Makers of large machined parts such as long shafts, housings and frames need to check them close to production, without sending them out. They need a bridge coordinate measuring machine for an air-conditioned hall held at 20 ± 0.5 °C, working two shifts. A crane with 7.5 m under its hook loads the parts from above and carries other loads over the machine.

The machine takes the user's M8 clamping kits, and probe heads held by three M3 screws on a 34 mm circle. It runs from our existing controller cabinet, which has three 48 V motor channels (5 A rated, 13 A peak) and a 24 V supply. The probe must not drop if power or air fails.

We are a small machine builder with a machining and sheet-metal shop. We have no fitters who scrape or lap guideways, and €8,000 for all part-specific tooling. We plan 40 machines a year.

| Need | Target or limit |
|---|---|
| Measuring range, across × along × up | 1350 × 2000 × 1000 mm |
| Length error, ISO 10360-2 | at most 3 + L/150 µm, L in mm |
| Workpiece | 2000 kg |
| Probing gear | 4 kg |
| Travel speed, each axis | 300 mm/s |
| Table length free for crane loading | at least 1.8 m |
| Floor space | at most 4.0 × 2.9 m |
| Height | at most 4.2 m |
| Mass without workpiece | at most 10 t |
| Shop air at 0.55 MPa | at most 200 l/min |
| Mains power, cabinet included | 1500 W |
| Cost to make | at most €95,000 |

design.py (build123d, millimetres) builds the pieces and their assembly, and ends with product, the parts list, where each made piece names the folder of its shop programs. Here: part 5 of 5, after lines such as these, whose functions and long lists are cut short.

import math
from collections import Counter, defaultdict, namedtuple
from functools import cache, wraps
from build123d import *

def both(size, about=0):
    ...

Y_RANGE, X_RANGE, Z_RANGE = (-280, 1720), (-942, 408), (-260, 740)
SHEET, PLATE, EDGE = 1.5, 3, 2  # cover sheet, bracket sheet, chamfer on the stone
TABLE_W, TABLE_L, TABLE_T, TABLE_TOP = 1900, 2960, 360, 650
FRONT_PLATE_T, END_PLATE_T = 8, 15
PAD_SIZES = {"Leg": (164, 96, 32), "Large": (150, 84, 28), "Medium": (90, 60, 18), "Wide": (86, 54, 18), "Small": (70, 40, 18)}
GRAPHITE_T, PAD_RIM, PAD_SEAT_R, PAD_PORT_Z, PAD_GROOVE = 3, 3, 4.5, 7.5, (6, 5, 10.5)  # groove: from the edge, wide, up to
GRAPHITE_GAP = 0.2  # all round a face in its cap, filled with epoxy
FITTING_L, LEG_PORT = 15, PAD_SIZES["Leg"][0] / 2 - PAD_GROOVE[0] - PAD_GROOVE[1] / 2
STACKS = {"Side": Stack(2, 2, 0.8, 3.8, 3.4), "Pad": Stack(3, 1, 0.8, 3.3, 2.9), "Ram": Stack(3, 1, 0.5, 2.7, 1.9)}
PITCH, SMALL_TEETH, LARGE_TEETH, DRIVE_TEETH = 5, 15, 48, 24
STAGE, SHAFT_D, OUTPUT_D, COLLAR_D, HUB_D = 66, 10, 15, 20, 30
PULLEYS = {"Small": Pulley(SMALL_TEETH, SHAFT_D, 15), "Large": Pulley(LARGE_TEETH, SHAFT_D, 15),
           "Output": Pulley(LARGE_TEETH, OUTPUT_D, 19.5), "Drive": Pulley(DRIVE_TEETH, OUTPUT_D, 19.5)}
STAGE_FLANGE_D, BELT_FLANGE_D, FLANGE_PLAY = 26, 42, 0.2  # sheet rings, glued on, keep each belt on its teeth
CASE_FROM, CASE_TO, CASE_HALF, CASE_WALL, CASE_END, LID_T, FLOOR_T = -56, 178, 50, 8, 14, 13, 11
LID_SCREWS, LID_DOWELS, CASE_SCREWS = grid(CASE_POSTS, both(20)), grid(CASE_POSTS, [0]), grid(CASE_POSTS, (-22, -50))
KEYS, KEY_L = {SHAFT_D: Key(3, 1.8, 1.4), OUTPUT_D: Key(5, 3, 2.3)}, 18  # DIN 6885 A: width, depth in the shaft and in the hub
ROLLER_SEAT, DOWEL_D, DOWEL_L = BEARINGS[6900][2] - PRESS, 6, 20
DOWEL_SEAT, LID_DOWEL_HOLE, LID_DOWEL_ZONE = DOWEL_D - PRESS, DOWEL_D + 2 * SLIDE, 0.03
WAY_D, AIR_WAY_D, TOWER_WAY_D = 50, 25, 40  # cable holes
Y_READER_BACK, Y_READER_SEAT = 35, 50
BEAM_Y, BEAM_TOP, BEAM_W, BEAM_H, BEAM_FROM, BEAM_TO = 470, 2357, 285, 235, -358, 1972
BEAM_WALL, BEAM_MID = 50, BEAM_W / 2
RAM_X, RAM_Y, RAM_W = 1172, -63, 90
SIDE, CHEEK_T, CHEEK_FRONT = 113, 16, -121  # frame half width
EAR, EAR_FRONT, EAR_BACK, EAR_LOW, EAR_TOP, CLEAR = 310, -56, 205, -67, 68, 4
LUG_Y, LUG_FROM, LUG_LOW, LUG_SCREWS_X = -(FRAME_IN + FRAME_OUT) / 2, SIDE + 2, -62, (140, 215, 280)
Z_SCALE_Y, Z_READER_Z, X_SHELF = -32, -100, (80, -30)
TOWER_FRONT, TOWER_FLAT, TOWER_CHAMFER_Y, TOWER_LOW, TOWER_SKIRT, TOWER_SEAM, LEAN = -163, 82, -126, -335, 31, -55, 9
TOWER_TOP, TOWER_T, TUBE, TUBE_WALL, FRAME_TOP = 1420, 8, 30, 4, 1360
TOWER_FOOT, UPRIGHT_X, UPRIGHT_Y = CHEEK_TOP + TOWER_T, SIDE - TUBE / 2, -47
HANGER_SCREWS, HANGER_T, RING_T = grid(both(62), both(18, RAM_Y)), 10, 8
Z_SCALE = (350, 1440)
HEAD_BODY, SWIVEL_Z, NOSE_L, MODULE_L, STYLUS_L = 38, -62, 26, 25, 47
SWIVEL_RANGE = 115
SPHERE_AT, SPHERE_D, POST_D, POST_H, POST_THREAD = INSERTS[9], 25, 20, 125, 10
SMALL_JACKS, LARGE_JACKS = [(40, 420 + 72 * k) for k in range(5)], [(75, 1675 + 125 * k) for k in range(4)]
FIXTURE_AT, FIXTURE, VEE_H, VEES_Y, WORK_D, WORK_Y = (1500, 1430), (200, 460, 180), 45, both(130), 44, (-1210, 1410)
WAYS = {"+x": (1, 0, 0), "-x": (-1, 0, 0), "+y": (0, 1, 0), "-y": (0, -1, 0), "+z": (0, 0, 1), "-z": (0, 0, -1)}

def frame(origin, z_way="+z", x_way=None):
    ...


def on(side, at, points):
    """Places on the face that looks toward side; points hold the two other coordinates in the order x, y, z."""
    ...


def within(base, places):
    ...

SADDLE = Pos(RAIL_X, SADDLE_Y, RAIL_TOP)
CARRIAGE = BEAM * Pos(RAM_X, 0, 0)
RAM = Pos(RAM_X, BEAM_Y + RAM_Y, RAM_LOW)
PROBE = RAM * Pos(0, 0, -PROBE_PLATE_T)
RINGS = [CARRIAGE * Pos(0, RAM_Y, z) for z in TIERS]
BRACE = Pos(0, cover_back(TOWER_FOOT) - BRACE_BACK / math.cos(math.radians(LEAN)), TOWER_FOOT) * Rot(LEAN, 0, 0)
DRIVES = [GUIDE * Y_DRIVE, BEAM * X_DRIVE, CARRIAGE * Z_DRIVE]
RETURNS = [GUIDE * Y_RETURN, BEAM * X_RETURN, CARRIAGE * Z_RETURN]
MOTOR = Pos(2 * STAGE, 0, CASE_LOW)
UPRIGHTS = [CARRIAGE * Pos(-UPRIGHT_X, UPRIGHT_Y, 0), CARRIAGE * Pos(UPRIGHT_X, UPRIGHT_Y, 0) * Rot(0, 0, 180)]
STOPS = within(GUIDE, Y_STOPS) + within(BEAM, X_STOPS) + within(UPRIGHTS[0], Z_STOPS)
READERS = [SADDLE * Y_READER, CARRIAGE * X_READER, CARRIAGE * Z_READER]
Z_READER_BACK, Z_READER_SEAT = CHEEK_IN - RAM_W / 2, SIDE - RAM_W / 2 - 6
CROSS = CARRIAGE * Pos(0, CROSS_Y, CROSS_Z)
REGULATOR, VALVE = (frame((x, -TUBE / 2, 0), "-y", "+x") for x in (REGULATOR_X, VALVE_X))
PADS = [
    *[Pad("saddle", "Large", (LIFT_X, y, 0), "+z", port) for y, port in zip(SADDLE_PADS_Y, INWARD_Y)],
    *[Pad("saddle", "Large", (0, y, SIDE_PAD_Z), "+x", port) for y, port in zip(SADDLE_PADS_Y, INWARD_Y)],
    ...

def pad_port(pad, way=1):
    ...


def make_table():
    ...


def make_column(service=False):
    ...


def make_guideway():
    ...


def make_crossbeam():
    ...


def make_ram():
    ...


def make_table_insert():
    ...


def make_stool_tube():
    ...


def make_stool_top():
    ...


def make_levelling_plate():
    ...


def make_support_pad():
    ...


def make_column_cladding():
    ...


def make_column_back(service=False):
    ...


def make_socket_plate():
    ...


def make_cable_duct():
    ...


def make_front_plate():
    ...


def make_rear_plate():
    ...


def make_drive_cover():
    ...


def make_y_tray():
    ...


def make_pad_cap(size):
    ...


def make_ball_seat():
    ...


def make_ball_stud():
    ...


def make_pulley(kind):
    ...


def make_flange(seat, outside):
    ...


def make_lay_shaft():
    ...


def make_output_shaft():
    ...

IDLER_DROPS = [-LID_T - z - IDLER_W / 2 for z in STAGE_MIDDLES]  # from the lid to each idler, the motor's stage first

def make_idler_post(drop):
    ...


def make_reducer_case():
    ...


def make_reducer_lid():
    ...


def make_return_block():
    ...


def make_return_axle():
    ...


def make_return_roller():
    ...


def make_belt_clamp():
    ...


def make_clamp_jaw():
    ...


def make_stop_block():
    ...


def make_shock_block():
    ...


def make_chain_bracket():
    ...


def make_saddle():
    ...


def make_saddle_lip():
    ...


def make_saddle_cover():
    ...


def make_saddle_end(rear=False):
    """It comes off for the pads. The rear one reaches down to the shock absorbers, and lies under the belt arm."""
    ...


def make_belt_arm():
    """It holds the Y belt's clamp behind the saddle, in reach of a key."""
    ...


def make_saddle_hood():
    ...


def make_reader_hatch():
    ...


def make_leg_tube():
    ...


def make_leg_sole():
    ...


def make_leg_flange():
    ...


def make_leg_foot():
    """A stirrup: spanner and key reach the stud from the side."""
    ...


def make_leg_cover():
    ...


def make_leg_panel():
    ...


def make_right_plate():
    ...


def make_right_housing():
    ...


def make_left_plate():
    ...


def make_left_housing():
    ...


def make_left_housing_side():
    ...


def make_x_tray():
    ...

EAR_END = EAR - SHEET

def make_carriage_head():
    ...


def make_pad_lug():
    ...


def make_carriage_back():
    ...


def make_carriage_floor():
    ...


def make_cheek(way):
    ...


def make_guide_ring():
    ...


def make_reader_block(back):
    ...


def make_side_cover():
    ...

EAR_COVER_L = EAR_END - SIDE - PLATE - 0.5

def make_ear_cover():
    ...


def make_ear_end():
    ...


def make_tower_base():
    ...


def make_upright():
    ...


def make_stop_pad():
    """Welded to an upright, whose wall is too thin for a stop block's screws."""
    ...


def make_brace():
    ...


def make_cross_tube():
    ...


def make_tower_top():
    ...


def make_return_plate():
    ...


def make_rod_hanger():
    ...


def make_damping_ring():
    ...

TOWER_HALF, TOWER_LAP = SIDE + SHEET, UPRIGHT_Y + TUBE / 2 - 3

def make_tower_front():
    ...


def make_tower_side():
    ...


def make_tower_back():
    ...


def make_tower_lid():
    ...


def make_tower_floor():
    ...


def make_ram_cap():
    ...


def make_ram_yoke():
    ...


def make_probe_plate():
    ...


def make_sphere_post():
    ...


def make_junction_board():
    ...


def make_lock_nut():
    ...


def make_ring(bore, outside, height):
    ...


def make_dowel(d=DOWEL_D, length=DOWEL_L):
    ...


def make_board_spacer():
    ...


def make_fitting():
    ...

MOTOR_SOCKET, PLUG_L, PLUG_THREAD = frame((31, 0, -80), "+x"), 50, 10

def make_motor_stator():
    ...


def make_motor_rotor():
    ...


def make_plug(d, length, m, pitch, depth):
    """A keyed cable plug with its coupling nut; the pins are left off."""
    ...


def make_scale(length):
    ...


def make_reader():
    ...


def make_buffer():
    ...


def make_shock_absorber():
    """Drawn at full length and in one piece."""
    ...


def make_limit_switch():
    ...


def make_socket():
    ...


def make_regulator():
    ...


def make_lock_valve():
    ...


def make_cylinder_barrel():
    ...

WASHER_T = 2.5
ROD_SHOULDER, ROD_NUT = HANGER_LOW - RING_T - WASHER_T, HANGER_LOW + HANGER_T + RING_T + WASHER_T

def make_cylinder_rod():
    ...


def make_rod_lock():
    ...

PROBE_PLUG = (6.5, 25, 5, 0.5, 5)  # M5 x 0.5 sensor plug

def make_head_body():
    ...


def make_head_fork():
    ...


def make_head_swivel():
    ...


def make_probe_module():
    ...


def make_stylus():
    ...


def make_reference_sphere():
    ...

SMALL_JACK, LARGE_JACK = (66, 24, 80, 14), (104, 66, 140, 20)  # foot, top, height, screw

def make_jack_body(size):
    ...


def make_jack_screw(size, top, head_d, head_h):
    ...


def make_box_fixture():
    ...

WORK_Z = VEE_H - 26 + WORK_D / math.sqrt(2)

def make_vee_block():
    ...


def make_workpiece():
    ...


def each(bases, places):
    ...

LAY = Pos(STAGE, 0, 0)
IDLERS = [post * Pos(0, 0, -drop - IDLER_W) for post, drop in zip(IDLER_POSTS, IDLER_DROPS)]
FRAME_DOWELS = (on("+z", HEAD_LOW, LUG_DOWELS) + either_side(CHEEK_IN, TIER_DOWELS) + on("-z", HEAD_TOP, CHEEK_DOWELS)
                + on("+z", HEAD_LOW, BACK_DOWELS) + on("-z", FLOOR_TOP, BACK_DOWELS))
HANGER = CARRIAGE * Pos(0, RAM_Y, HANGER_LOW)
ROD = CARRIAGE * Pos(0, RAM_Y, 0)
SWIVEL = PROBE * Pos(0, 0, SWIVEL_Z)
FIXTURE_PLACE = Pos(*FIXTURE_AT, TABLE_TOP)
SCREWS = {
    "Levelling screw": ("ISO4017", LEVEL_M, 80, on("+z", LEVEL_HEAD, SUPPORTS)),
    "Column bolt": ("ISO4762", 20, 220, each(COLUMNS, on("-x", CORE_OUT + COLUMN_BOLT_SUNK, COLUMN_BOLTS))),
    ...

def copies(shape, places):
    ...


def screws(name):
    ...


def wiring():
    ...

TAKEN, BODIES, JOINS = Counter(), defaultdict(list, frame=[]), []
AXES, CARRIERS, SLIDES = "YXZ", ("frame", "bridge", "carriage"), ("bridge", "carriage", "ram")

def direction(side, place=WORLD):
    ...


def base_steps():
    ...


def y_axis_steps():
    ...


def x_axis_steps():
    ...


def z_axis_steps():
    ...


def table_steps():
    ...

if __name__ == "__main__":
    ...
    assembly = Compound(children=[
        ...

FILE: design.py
        CARRIAGE * make_carriage_head(),  # Carriage head-1
        *copies(make_pad_lug(), [CARRIAGE * Pos(0, LUG_Y, 0) * Rot(0, 0, turn) for turn in (0, 180)]),  # Pad lug
        CARRIAGE * make_carriage_back(),  # Carriage back-1
        CARRIAGE * make_carriage_floor(),  # Carriage floor-1
        CARRIAGE * make_cheek(-1),  # Left cheek-1
        CARRIAGE * make_cheek(1),  # Right cheek-1
        *copies(make_guide_ring(), RINGS),  # Guide ring
        *copies(make_dowel(), each(within(CARRIAGE, FRAME_DOWELS), [Pos(0, 0, -DOWEL_L / 2)])),  # Carriage dowel
        READERS[2] * make_reader_block(Z_READER_BACK),  # Reader block-1
        *copies(make_side_cover(), [CARRIAGE * Pos(x, 0, 0) for x in (SIDE, -SIDE - PLATE)]),  # Side cover
        *copies(make_ear_cover(), [CARRIAGE * Pos(x, 0, 0) for x in (EAR_END - EAR_COVER_L, -EAR_END)]),  # Ear cover
        *copies(make_ear_end(), [CARRIAGE * Pos(x, 0, 0) for x in (EAR_END, -EAR)]),  # Ear end
        CARRIAGE * make_tower_base(),  # Tower base-1
        *copies(make_upright(), UPRIGHTS),  # Upright
        *copies(make_stop_pad(), STOPS[4:]),  # Stop pad
        *copies(make_brace(), [CARRIAGE * Pos(x, 0, 0) * BRACE for x in both(UPRIGHT_X)]),  # Brace
        CROSS * make_cross_tube(),  # Cross tube-1
        CARRIAGE * make_tower_top(),  # Tower top-1
        CARRIAGE * make_return_plate(),  # Return plate-1
        CROSS * REGULATOR * make_regulator(),  # Balance regulator-1
        CROSS * VALVE * make_lock_valve(),  # Lock valve-1
        HANGER * make_rod_hanger(),  # Rod hanger-1
        *copies(make_damping_ring(), [HANGER * Pos(0, 0, z) for z in (-RING_T, HANGER_T)]),  # Damping ring
        *copies(make_ring(13, 24, WASHER_T), [ROD * Pos(0, 0, z) for z in (ROD_SHOULDER, ROD_NUT - WASHER_T)]),  # Rod washer
        ROD * Pos(0, 0, ROD_NUT) * make_lock_nut(),  # Rod nut-1
        CARRIAGE * make_tower_front(),  # Tower front-1
        CARRIAGE * Pos(0, 0, TOWER_TOP) * make_tower_lid(),  # Tower lid-1
        CARRIAGE * Pos(0, 0, TOWER_LOW) * make_tower_floor(),  # Tower floor-1
        CARRIAGE * BRACE * make_tower_back(),  # Tower back-1
        *copies(make_tower_side(), [CARRIAGE * Pos(x, 0, 0) for x in (TOWER_HALF, -TOWER_HALF - SHEET)]),  # Tower side
        RAM * make_ram(),  # Ram-1
        RAM * frame((-RAM_W / 2, Z_SCALE_Y, Z_SCALE[0] + 0.5), "-x", "+z") * make_scale(Z_SCALE[1] - Z_SCALE[0]),  # Z scale-1
        RAM * make_ram_cap(),  # Ram cap-1
        RAM * make_ram_yoke(),  # Ram yoke-1
        RAM * make_cylinder_barrel(),  # Cylinder barrel-1
        ROD * make_cylinder_rod(),  # Cylinder rod-1
        RAM * make_rod_lock(),  # Rod lock-1
        RAM * make_probe_plate(),  # Probe plate-1
        PROBE * make_head_body(),  # Head body-1
        PROBE * make_plug(*PROBE_PLUG),  # Probe plug-1
        PROBE * make_head_fork(),  # Head fork-1
        SWIVEL * make_head_swivel(),  # Head swivel-1
        SWIVEL * Pos(0, 0, -NOSE_L) * make_probe_module(),  # Probe module-1
        SWIVEL * Pos(0, 0, -NOSE_L - MODULE_L) * make_stylus(),  # Stylus-1
        Pos(*SPHERE_AT, TABLE_TOP) * make_sphere_post(),  # Sphere post-1
        Pos(*SPHERE_AT, TABLE_TOP + POST_H) * make_reference_sphere(),  # Reference sphere-1
        *copies(make_jack_body(SMALL_JACK), on("+z", TABLE_TOP, SMALL_JACKS)),  # Small jack
        *copies(make_jack_screw(SMALL_JACK, 135, 18, 30), on("+z", TABLE_TOP, SMALL_JACKS)),  # Small jack screw
        *copies(make_jack_body(LARGE_JACK), on("+z", TABLE_TOP, LARGE_JACKS)),  # Large jack
        *copies(make_jack_screw(LARGE_JACK, 225, 34, 60), on("+z", TABLE_TOP, LARGE_JACKS[:1])),  # Tall jack screw
        *copies(make_jack_screw(LARGE_JACK, 162, 24, 14), on("+z", TABLE_TOP, LARGE_JACKS[1:])),  # Large jack screw
        FIXTURE_PLACE * make_box_fixture(),  # Box fixture-1
        *copies(make_vee_block(), [FIXTURE_PLACE * Pos(0, y, FIXTURE[2]) for y in VEES_Y]),  # Vee block
        FIXTURE_PLACE * Pos(0, 0, FIXTURE[2] + WORK_Z) * make_workpiece(),  # Workpiece-1
        *screws("Levelling screw"),  # Levelling screw
        *screws("Column bolt"),  # Column bolt
        *screws("Cladding screw"),  # Cladding screw
        *screws("Duct screw"),  # Duct screw
        *screws("Air unit screw"),  # Air unit screw
        *screws("Guideway bolt"),  # Guideway bolt
        *screws("Sling plug"),  # Sling plug
        *screws("Front plate screw"),  # Front plate screw
        *screws("End plate screw"),  # End plate screw
        *screws("Drive cover screw"),  # Drive cover screw
        *screws("Y tray screw"),  # Y tray screw
        *screws("Pad screw"),  # Pad screw
        *screws("Port plug"),  # Port plug
        *screws("Case screw"),  # Case screw
        *screws("Lid screw"),  # Lid screw
        *screws("Motor screw"),  # Motor screw
        *screws("Motor shaft screw"),  # Motor shaft screw
        *screws("Idler screw"),  # Idler screw
        *screws("Drive pulley screw"),  # Drive pulley screw
        *screws("Return screw"),  # Return screw
        *screws("Tension screw"),  # Tension screw
        *screws("Jaw screw"),  # Jaw screw
        *screws("Belt arm screw"),  # Belt arm screw
        *screws("Y clamp screw"),  # Y clamp screw
        *screws("Clamp screw"),  # Clamp screw
        *screws("Z clamp screw"),  # Z clamp screw
        *screws("Shock block screw"),  # Shock block screw
        *screws("Stop screw"),  # Stop screw
        *screws("Z stop screw"),  # Z stop screw
        *screws("Y reader screw"),  # Y reader screw
        *screws("Reader screw"),  # Reader screw
        *screws("Z reader screw"),  # Z reader screw
        *screws("Manifold screw"),  # Manifold screw
        *screws("Chain end screw"),  # Chain end screw
        *screws("Bracket screw"),  # Bracket screw
        *screws("Board screw"),  # Board screw
        *screws("Lip screw"),  # Lip screw
        *screws("Saddle cover screw"),  # Saddle cover screw
        *screws("Saddle end screw"),  # Saddle end screw
        *screws("Hatch screw"),  # Hatch screw
        *screws("Hood screw"),  # Hood screw
        *screws("Saddle bolt"),  # Saddle bolt
        *screws("Leg bolt"),  # Leg bolt
        *screws("Foot screw"),  # Foot screw
        *screws("Leg cover screw"),  # Leg cover screw
        *screws("Housing screw"),  # Housing screw
        *screws("X tray screw"),  # X tray screw
        *screws("Carriage bolt"),  # Carriage bolt
        *screws("Cheek bolt"),  # Cheek bolt
        *screws("Side cover screw"),  # Side cover screw
        *screws("Ear screw"),  # Ear screw
        *screws("Tower base screw"),  # Tower base screw
        *screws("Return plate screw"),  # Return plate screw
        *screws("Regulator screw"),  # Regulator screw
        *screws("Valve screw"),  # Valve screw
        *screws("Hanger screw"),  # Hanger screw
        *screws("Tower screw"),  # Tower screw
        *screws("Ram cap screw"),  # Ram cap screw
        *screws("Cylinder screw"),  # Cylinder screw
        *screws("Yoke screw"),  # Yoke screw
        *screws("Probe plate screw"),  # Probe plate screw
        *screws("Probe head screw"),  # Probe head screw
    ])

    WHITE, RED, BLACK, STONE = "#ecece8 paint", "#e8340c paint", "#1c1e22 paint", "#3c403f granite"
    ALU, SHEET_ALU, STEEL, SHEET_STEEL = "aluminium 6061-T6", "aluminium 5052-H32", "mild steel S235", "steel DC01"
    MOTOR_NAME, HEAD_NAME = "brushless DC servo motor 48 V 200 W, 0.64 N m, with encoder", "manual probe head, indexing in 15 degree steps and swivelling 115 degrees, with locks"
    IDLER_NAME = "plain idler roller 26 x 16 for a belt's back, on sealed ball bearings, 8 bore"
    CYLINDER_NAME = "low-friction pneumatic cylinder 40 x 1030, vented under the piston"

    def made(name, shape, material, finish):
        return {name: {"folder": name.lower().replace(" ", "_"), "material": material, "finish": finish} | ({"threads": shape.threads} if shape.threads else {})}

    def bought(name, what, shape, material, finish, grams=None, **more):
        return {name: {"bought": what, "material": material, "finish": finish} | ({"grams": grams} if grams else {})
                | ({"threads": shape.threads} if shape and shape.threads else {}) | more}

    def granite(name, what, shape):
        return bought(name, f"granite {what}, lapped to grade 00, with bonded sleeves", shape, "granite", STONE, round(shape.volume * 0.003, -3))

    def point(place):
        return [round(c, 2) for c in place.position]

    pieces = {name: {"bought": f"{standard} M{m}x{length}"} | ({"finish": "zinc steel"} if standard != "ISO4762" else {})
              for name, (standard, m, length, _) in SCREWS.items()}
    pieces |= {name: {"bought": what} for name, what in {
        "Levelling nut": "ISO4035 M20", "Socket nut": "ISO4035 M20x1.5", "Stud nut": "ISO4035 M16x1.5", "Switch nut": "ISO4035 M12x1", "Rod nut": "ISO7040 M12",
        "Shock nut": "ISO4035 M20x1.5", "Rod washer": "ISO7089 M12", "Wave washer": "DIN137 M3", "Clinch nut": "CLINCH M3", "Beam dowel": "ISO2338 10x30",
        **dict.fromkeys(("Lid dowel", "Return pin", "Carriage dowel"), "ISO2338 6x20"),
        **{f"{name} bearing {ring} ring": f"BEARING {size}" for name, size in (("Shaft", 6000), ("Output", 6202), ("Roller", 6900)) for ring in ("inner", "outer")}}.items()}
    for entry in [
        granite("Table", "surface plate 1900 x 2960 x 360", make_table()),
        granite("Column", "column", make_column()),
        granite("Service column", "column with service sleeves", make_column(True)),
        granite("Guideway", "guideway", make_guideway()),
        granite("Crossbeam", "hollow beam", make_crossbeam()),
        granite("Ram", "ram", make_ram()),
        made("Table insert", make_table_insert(), "stainless steel 303", "stainless steel"),
        made("Stool tube", make_stool_tube(), STEEL, "#8a5a34 paint"),
        made("Stool top", make_stool_top(), STEEL, "#8a5a34 paint"),
        made("Levelling plate", make_levelling_plate(), "steel C45", "blackened steel"),
        made("Support pad", make_support_pad(), "rubber NR", "black rubber"),
        made("Column cladding", make_column_cladding(), SHEET_STEEL, WHITE),
        made("Column back", make_column_back(), SHEET_STEEL, WHITE),
        made("Service back", make_column_back(True), SHEET_STEEL, WHITE),
        made("Socket plate", make_socket_plate(), SHEET_STEEL, WHITE),
        made("Cable duct", make_cable_duct(), SHEET_STEEL, WHITE),
        made("Front plate", make_front_plate(), STEEL, "#16243c paint"),
        made("Rear plate", make_rear_plate(), ALU, BLACK),
        made("Drive cover", make_drive_cover(), SHEET_STEEL, BLACK),
        made("Y tray", make_y_tray(), SHEET_STEEL, BLACK),
        *[made(f"{size} pad cap", make_pad_cap(size), "stainless steel 303", "stainless steel") for size in ("Leg", "Large", "Medium", "Wide")],
        made("Small pad cap", make_pad_cap("Small"), ALU, "aluminium"),
        made("Ball seat", make_ball_seat(), "bearing steel 100Cr6", "steel"),
        made("Ball stud", make_ball_stud(), "alloy steel 42CrMo4", "blackened steel"),
        made("Reducer case", make_reducer_case(), ALU, "aluminium"),
        made("Reducer lid", make_reducer_lid(), ALU, "aluminium"),
        made("Lay shaft", make_lay_shaft(), "steel C45", "steel"),
        made("Output shaft", make_output_shaft(), "steel C45", "steel"),
        *[made(f"{kind} pulley", make_pulley(kind), ALU, "aluminium") for kind in PULLEYS],
        *[made(f"{name} idler post", make_idler_post(drop), "stainless steel 303", "stainless steel") for name, drop in zip(("Long", "Short"), IDLER_DROPS)],
        made("Stage flange", make_flange(PULLEYS["Small"].boss, STAGE_FLANGE_D), SHEET_ALU, "aluminium"),
        made("Belt flange", make_flange(HUB_D, BELT_FLANGE_D), SHEET_ALU, "aluminium"),
        made("Return block", make_return_block(), ALU, "#1c1e22 anodised aluminium"),
        made("Return axle", make_return_axle(), "steel C45", "steel"),
        made("Return roller", make_return_roller(), ALU, "aluminium"),
        made("Belt clamp", make_belt_clamp(), ALU, "aluminium"),
        made("Clamp jaw", make_clamp_jaw(), ALU, "aluminium"),
        made("Stop block", make_stop_block(), ALU, "black anodised aluminium"),
        made("Shock block", make_shock_block(), ALU, "black anodised aluminium"),
        made("Chain bracket", make_chain_bracket(), SHEET_STEEL, WHITE),
        made("Junction board", make_junction_board(), "FR4", "green"),
        made("Saddle", make_saddle(), "aluminium A356", "aluminium"),
        made("Saddle lip", make_saddle_lip(), ALU, "aluminium"),
        made("Saddle cover", make_saddle_cover(), SHEET_STEEL, WHITE),
        made("Saddle end", make_saddle_end(), SHEET_ALU, WHITE),
        made("Rear saddle end", make_saddle_end(True), SHEET_ALU, WHITE),
        made("Belt arm", make_belt_arm(), ALU, "aluminium"),
        made("Y reader block", make_reader_block(Y_READER_BACK), ALU, "aluminium"),
        made("Saddle hood", make_saddle_hood(), SHEET_STEEL, WHITE),
        made("Reader hatch", make_reader_hatch(), SHEET_STEEL, WHITE),
        made("Leg tube", make_leg_tube(), STEEL, WHITE),
        made("Leg flange", make_leg_flange(), STEEL, WHITE),
        made("Leg sole", make_leg_sole(), STEEL, WHITE),
        made("Leg foot", make_leg_foot(), ALU, "aluminium"),
        made("Leg cover", make_leg_cover(), SHEET_STEEL, WHITE),
        made("Leg panel", make_leg_panel(), SHEET_STEEL, WHITE),
        made("Left plate", make_left_plate(), ALU, RED),
        made("Left housing", make_left_housing(), SHEET_STEEL, RED),
        made("Left housing side", make_left_housing_side(), SHEET_STEEL, RED),
        made("Right plate", make_right_plate(), ALU, BLACK),
        made("Right housing", make_right_housing(), SHEET_STEEL, RED),
        made("X tray", make_x_tray(), SHEET_STEEL, WHITE),
        made("Carriage head", make_carriage_head(), ALU, "aluminium"),
        made("Pad lug", make_pad_lug(), ALU, "aluminium"),
        made("Carriage back", make_carriage_back(), ALU, "aluminium"),
        made("Carriage floor", make_carriage_floor(), ALU, "aluminium"),
        made("Left cheek", make_cheek(-1), ALU, "aluminium"),
        made("Right cheek", make_cheek(1), ALU, "aluminium"),
        made("Guide ring", make_guide_ring(), ALU, "aluminium"),
        made("Reader block", make_reader_block(Z_READER_BACK), ALU, "aluminium"),
        made("Side cover", make_side_cover(), SHEET_ALU, WHITE),
        made("Ear cover", make_ear_cover(), SHEET_ALU, WHITE),
        made("Ear end", make_ear_end(), SHEET_ALU, WHITE),
        made("Tower base", make_tower_base(), STEEL, "grey paint"),
        made("Upright", make_upright(), STEEL, "grey paint"),
        made("Stop pad", make_stop_pad(), STEEL, "grey paint"),
        made("Brace", make_brace(), STEEL, "grey paint"),
        made("Cross tube", make_cross_tube(), STEEL, "grey paint"),
        made("Tower top", make_tower_top(), STEEL, "grey paint"),
        made("Return plate", make_return_plate(), ALU, "aluminium"),
        made("Rod hanger", make_rod_hanger(), STEEL, "zinc steel"),
        made("Damping ring", make_damping_ring(), "rubber NR", "black rubber"),
        made("Tower front", make_tower_front(), SHEET_ALU, WHITE),
        made("Tower lid", make_tower_lid(), SHEET_ALU, WHITE),
        made("Tower floor", make_tower_floor(), SHEET_ALU, WHITE),
        made("Tower back", make_tower_back(), SHEET_ALU, WHITE),
        made("Tower side", make_tower_side(), SHEET_ALU, WHITE),
        made("Ram cap", make_ram_cap(), ALU, "aluminium"),
        made("Ram yoke", make_ram_yoke(), ALU, "aluminium"),
        made("Probe plate", make_probe_plate(), ALU, "black anodised aluminium"),
        made("Sphere post", make_sphere_post(), "stainless steel 303", "stainless steel"),
        *[bought(f"{size} pad face", f"porous graphite plate {length - 2 * (PAD_RIM + GRAPHITE_GAP):g} x {width - 2 * (PAD_RIM + GRAPHITE_GAP):g} x {GRAPHITE_T}",
                 None, "graphite", "#26262a graphite")
          for size, (length, width, _) in PAD_SIZES.items()],
        *[bought(f"{kind} disc springs", f"stack of {series * nested} disc springs DIN 2093 14 x 7.2 x {t}, {series} sets in series, free height {free}", None,
                 "spring steel", "blackened steel") for kind, (series, nested, t, free, _) in STACKS.items()],
        bought("Bearing spring", "wave spring for a 26 mm bearing, free height 2.5", None, "spring steel", "blackened steel"),
        *[bought(name, f"parallel key DIN 6885 A {width} x {width} x {KEY_L}", None, "steel", "steel") for name, (width, *_) in zip(("Key", "Output key"), KEYS.values())],
        bought("Motor shaft washer", "wide washer 4.3 x 12 x 1", None, "steel", "zinc steel"),
        bought("Idler hub", IDLER_NAME, None, "steel", "steel", 13),
        bought("Idler roller", IDLER_NAME, None, "aluminium", "aluminium", 22),
        bought("Board spacer", "hexagon spacer M3 x 8, male and female", make_board_spacer(), "brass", "brass"),
        bought("Hose fitting", "push-in fitting M5 for 4 mm hose", make_fitting(), "brass", "nickel"),
        bought("Link fitting", "push-in fitting M5 for 4 mm hose, straight", make_fitting(), "brass", "nickel"),
        bought("Manifold", "push-in air manifold, 2 x 8 mm and 10 x 4 mm, spare ports plugged", None, "PBT", "light grey plastic", 35),
        bought("Air unit", "air service unit: shut-off valve, two filters, regulator with gauge, solenoid valve 24 V 2 W, pressure switch", None, "aluminium", "light grey paint", 1400),
        bought("Balance regulator", "precision relieving air regulator 0 to 0.4 MPa, with 8 mm fittings and a pressure switch on its outlet", None, "aluminium", "light grey paint", 240),
        bought("Lock valve", "solenoid valve 3/2, normally closed and vented, 24 V 2 W, with 4 mm fittings", None, "aluminium", "black plastic", 60),
        bought("Cylinder barrel", CYLINDER_NAME, make_cylinder_barrel(), "aluminium", "aluminium", 1200),
        bought("Cylinder rod", CYLINDER_NAME, make_cylinder_rod(), "steel", "chrome", 1950),
        bought("Rod lock", "rod lock for a 16 mm rod, spring-applied, air-released, 1200 N", make_rod_lock(), "aluminium", "black anodised aluminium", 330),
        bought("Motor stator", MOTOR_NAME, make_motor_stator(), "steel", BLACK, 900),
        bought("Motor rotor", MOTOR_NAME, make_motor_rotor(), "steel", "steel", 300),
        bought("Motor plug", "keyed hybrid cable plug M16: three phases 48 V 15 A, earth and encoder", make_plug(20, PLUG_L, 16, 0.75, PLUG_THREAD), "brass", "nickel", 40),
        bought("Probe plug", "keyed cable plug M5, 4 poles", make_plug(*PROBE_PLUG), "brass", "nickel", 3),
        bought("Stage belt", "high-torque toothed belt 305-5M-15 with glass cords, HTD profile, 600 N", None, "rubber", "black rubber"),
        *[bought(f"{axis} belt", f"toothed belt HTD 5M-15 with steel cords, 1600 N, cut to length for {axis}", None, "rubber", "black rubber") for axis in AXES],
        *[bought(f"{axis} scale", f"gold-plated steel tape scale, 20 um pitch, for {axis}", None, "steel", "gold") for axis in AXES],
        bought("Reader", "optical scale reader 5 V, 0.5 um", make_reader(), "aluminium", BLACK, 45),
        bought("Limit switch", "photoelectric limit switch M12 x 1 with background suppression, set between 20 and 120 mm, 24 V, normally closed", make_limit_switch(), "brass", "nickel", 25),
        bought("Buffer", "rubber buffer 20 x 20 with M6 stud", make_buffer(), "rubber", "black rubber"),
        bought("Shock absorber", "hydraulic shock absorber M20 x 1.5, 50 stroke, 60 J, for slow heavy slides", make_shock_absorber(), "steel", "blackened steel", 250),
        *[bought(f"{name} grommet", f"rubber grommet for a {hole} mm hole in a {wall} mm wall", None, "rubber", "black rubber")
          for name, hole, wall in (("Duct", AIR_WAY_D, SHEET), ("Tray", WAY_D, SHEET), ("Housing", WAY_D, END_PLATE_T), ("Tower", TOWER_WAY_D, SHEET))],
        bought("Chain end", "end bracket of a 44 x 27 energy chain", None, "PA6", "black plastic"),
        bought("Motor socket", "keyed hybrid panel socket M20: three phases 48 V 15 A, earth and encoder, from the controller", make_socket(), "brass", "nickel", 45),
        bought("Signal socket", "keyed panel socket M20, 20 poles, 24 V 2 A, from the controller", make_socket(), "brass", "nickel", 45),
        bought("Head body", HEAD_NAME, make_head_body(), "aluminium", "dark grey metal", 120),
        bought("Head fork", HEAD_NAME, None, "aluminium", BLACK, 90),
        bought("Head swivel", HEAD_NAME, make_head_swivel(), "aluminium", "steel", 35),
        bought("Probe module", "touch-trigger probe M8, 13 mm", make_probe_module(), "stainless steel", "stainless steel", 10),
        bought("Stylus", "stylus M2, 4 mm ruby ball", make_stylus(), "stainless steel", "stainless steel"),
        bought("Reference sphere", "ceramic reference sphere 25 mm on an M4 stem", make_reference_sphere(), "ceramic", "white ceramic", 33),
        *[bought(name, f"{name.lower()} stand", None, "cast iron", "#2f7a55 paint", prop=True) for name in ("Small jack", "Large jack")],
        *[bought(name, name.lower(), None, "steel", finish, prop=True)
          for name, finish in (("Small jack screw", "steel"), ("Tall jack screw", "blackened steel"), ("Large jack screw", "blackened steel"))],
        bought("Box fixture", "cast-iron box cube 200 x 460 x 180", None, "cast iron", "#4a4640 paint", prop=True, inside="#f06a14 paint"),
        bought("Vee block", "vee block 90", None, "cast iron", "#4a4640 paint", prop=True),
        bought("Workpiece", "the long shaft that is being measured", None, "steel", "#5c564c paint", prop=True),
    ]:
        pieces |= entry

    order = base_steps() + y_axis_steps() + x_axis_steps() + z_axis_steps() + table_steps()
    joints, couples = [], []
    for k, (axis, fixed, slide, way, span) in enumerate(zip(AXES, CARRIERS, SLIDES, ("+y", "+x", "+z"), (Y_RANGE, X_RANGE, Z_RANGE))):
        joints.append({"name": axis, "type": "slide", "on": fixed, "moves": slide, "at": point((SADDLE, CARRIAGE * Pos(0, BEAM_MID, -BEAM_H / 2), RINGS[0])[k]),
                       "axis": WAYS[way], "range": span})
        output, lay, motor, roller = (f"{axis} {name}" for name in ("output shaft", "lay shaft", "motor", "return roller"))
        idlers = [f"{axis} idler {stage}" for stage in (1, 2)]
        joints += [{"name": name, "type": "hinge", "on": fixed, "moves": name, "at": point(place), "axis": direction("+z", place)}
                   for name, place in ((output, DRIVES[k]), (lay, DRIVES[k] * LAY), (motor, DRIVES[k] * MOTOR), (roller, RETURNS[k]), *zip(idlers, within(DRIVES[k], IDLERS)))]
        couples += [
            {"follows": output, "drive": axis, "ratio": (1, 1, -1)[k] * 360 / (DRIVE_TEETH * PITCH), "between": [f"Drive pulley-{k + 1}", f"Belt clamp-{k + 1}"], "belt": f"{axis} belt-1"},
            {"follows": roller, "drive": output, "between": [f"Return roller-{k + 1}", f"Drive pulley-{k + 1}"], "belt": f"{axis} belt-1"},
            {"follows": lay, "drive": output, "between": [f"Small pulley-{2 * k + 2}", f"Output pulley-{k + 1}"], "belt": f"Stage belt-{2 * k + 2}"},
            {"follows": motor, "drive": lay, "between": [f"Small pulley-{2 * k + 1}", f"Large pulley-{k + 1}"], "belt": f"Stage belt-{2 * k + 1}"},
            *[{"follows": idler, "drive": shaft, "between": [f"Idler roller-{n}", f"{pulley}-{k + 1}"], "belt": f"Stage belt-{n}", "crossed": True}
              for n, idler, shaft, pulley in zip((2 * k + 1, 2 * k + 2), idlers, (lay, output), ("Large pulley", "Output pulley"))]]
    joints += [
        {"name": "B", "type": "hinge", "on": "ram", "moves": "head fork", "at": point(SWIVEL), "axis": WAYS["+z"], "holds_by": ["Head body-1", "Head fork-1"]},
        {"name": "A", "type": "hinge", "on": "head fork", "moves": "head swivel", "at": point(SWIVEL), "axis": WAYS["-y"], "range": [0, SWIVEL_RANGE], "holds_by": ["Head fork-1", "Head swivel-1"]}]
    met = [("Shock absorber-1", "Rear saddle end-1"), ("Shock absorber-2", "Rear saddle end-1"), ("Buffer-1", "Side cover-2"), ("Buffer-2", "Side cover-1"),
           ("Buffer-3", "Ram yoke-1"), ("Buffer-4", "Ram yoke-1")]
    tip = (SWIVEL * Pos(0, 0, -NOSE_L - MODULE_L - STYLUS_L)).position
    on_sphere = Vector(*SPHERE_AT, TABLE_TOP + POST_H + 5 + SPHERE_D + 2) - tip
    on_work = (FIXTURE_PLACE * Pos(0, 0, FIXTURE[2] + WORK_Z + WORK_D / 2 + 2)).position - tip

    tolerances = {name: {"features": [{"at": [x, y, z], "position": LID_DOWEL_ZONE} for x, y in LID_DOWELS]}
                  for name, z in (("Reducer case", -LID_T - DOWEL_L / 4), ("Reducer lid", -LID_T / 2))}
    tolerances["together"] = [*[[cheek, mate] for cheek in ("Left cheek", "Right cheek") for mate in ("Carriage head", "Guide ring")],
                              ["Carriage head", "Pad lug"], ["Carriage head", "Carriage back"], ["Carriage floor", "Carriage back"]]

    product = {
        "name": "Raised-guideway bridge coordinate measuring machine",
        "yearly": 40,
        "pieces": pieces,
        "bodies": dict(BODIES),
        "joins": JOINS,
        "tolerances": tolerances,
        "joints": joints,
        "couples": couples,
        "stops": [{"joint": AXES[k // 2], "at": at, "between": list(met[k])} for k, at in enumerate(Y_RANGE + X_RANGE + Z_RANGE)],
        # 0.64 N m (peak 1.6) through 10.24 : 1 at 90% onto a pulley of 19.1 radius. The bridge asks 270 N at 0.5 m/s2.
        # The Z brake is the rod lock, not a part of the motor
        "drives": [{"joint": axis, "by": [f"Motor stator-{k + 1}", f"Motor rotor-{k + 1}"], "rated": 300, "peak": 750, "speed": 300, "brake": axis == "Z"}
                   for k, axis in enumerate(AXES)],
        "tools": [{"on": "Probe plate-1", "at": list(tip), "payload_kg": 4}],  # the ram takes 4 kg of probing gear
        "carries": [{"on": ["Table-1"], "newtons": 20000}],
        # Supply, all from the controller's cabinet through the six sockets behind the middle column:
        #   48 V, 5 A rated and 13 A peak for each motor, from its own fused amplifier; one hybrid cable carries phases and shaft encoder (Motor socket-1 to -3).
        #   24 V, 0.25 A to each board for limit switches, probe, solenoid valve and pressure switch (Signal socket-1 to -3); the board makes 5 V for its readers.
        #   24 V, 0.1 A brake output, from the safety relay that holds the 48 V contactor: trunk pin 19, balance switch, Lock valve-1; pin 20 reports it back.
        #   Junction board-1 takes the Y switches and the air unit, -2 the X switches and the Y reader, -3 the Z switches, the X and Z readers, the probe,
        #   the balance switch and the lock valve.
        #   The three boards are alike, so some of their sockets stay empty; their lamps are for setting the switches with the cover off.
        #   A limit switch opens 40 before its buffer or shock absorber. The bridge brakes from full speed in 32, and beyond the switch an axis only creeps, at 20 mm/s.
        #   The stop button on the cabinet's joystick box, low air or a following error brakes the axes, vents the rod lock and then drops the contactor of the 48 V rail.
        #   The lock is open only while the drives are on and the balance has its pressure: a lost hose, lead or supply shuts it, and the pads keep their air.
        #   Air, 0.55 MPa at the inlet, 0.5 at the pads, 180 l/min at most: air unit, saddle, carriage and tower manifolds.
        "cables": wiring(),
        "order": order,
        "show": [{"move": {"X": on_sphere.X, "Y": on_sphere.Y}, "seconds": 1.2}, {"move": {"Z": on_sphere.Z}, "seconds": 0.6},
                 {"move": {"Z": 300}, "seconds": 0.7}, {"move": {"X": on_work.X, "Y": 1100}, "seconds": 1.5}, {"move": {"Z": on_work.Z}, "seconds": 0.7},
                 {"move": {"Z": 40}, "seconds": 0.3}, {"move": {"Y": 300}, "seconds": 0.8}, {"move": {"Z": on_work.Z}, "seconds": 0.4},
                 {"move": {"X": 0, "Y": 0, "Z": 0}, "seconds": 0.8}],
        "spec": {"grams": 9_000_000, "volts": 48, "watts": 1500,
                 "flows": [{"of": "air", "bar": 5, "bore": 2, "in": point(pad_port(PADS[0]) * Pos(0, 0, FITTING_L - 1)),
                            "out": point(pad_port(PADS[0], -1) * Pos(0, 0, -PAD_GROOVE[0] - PAD_GROOVE[1] / 2))}]},
    }
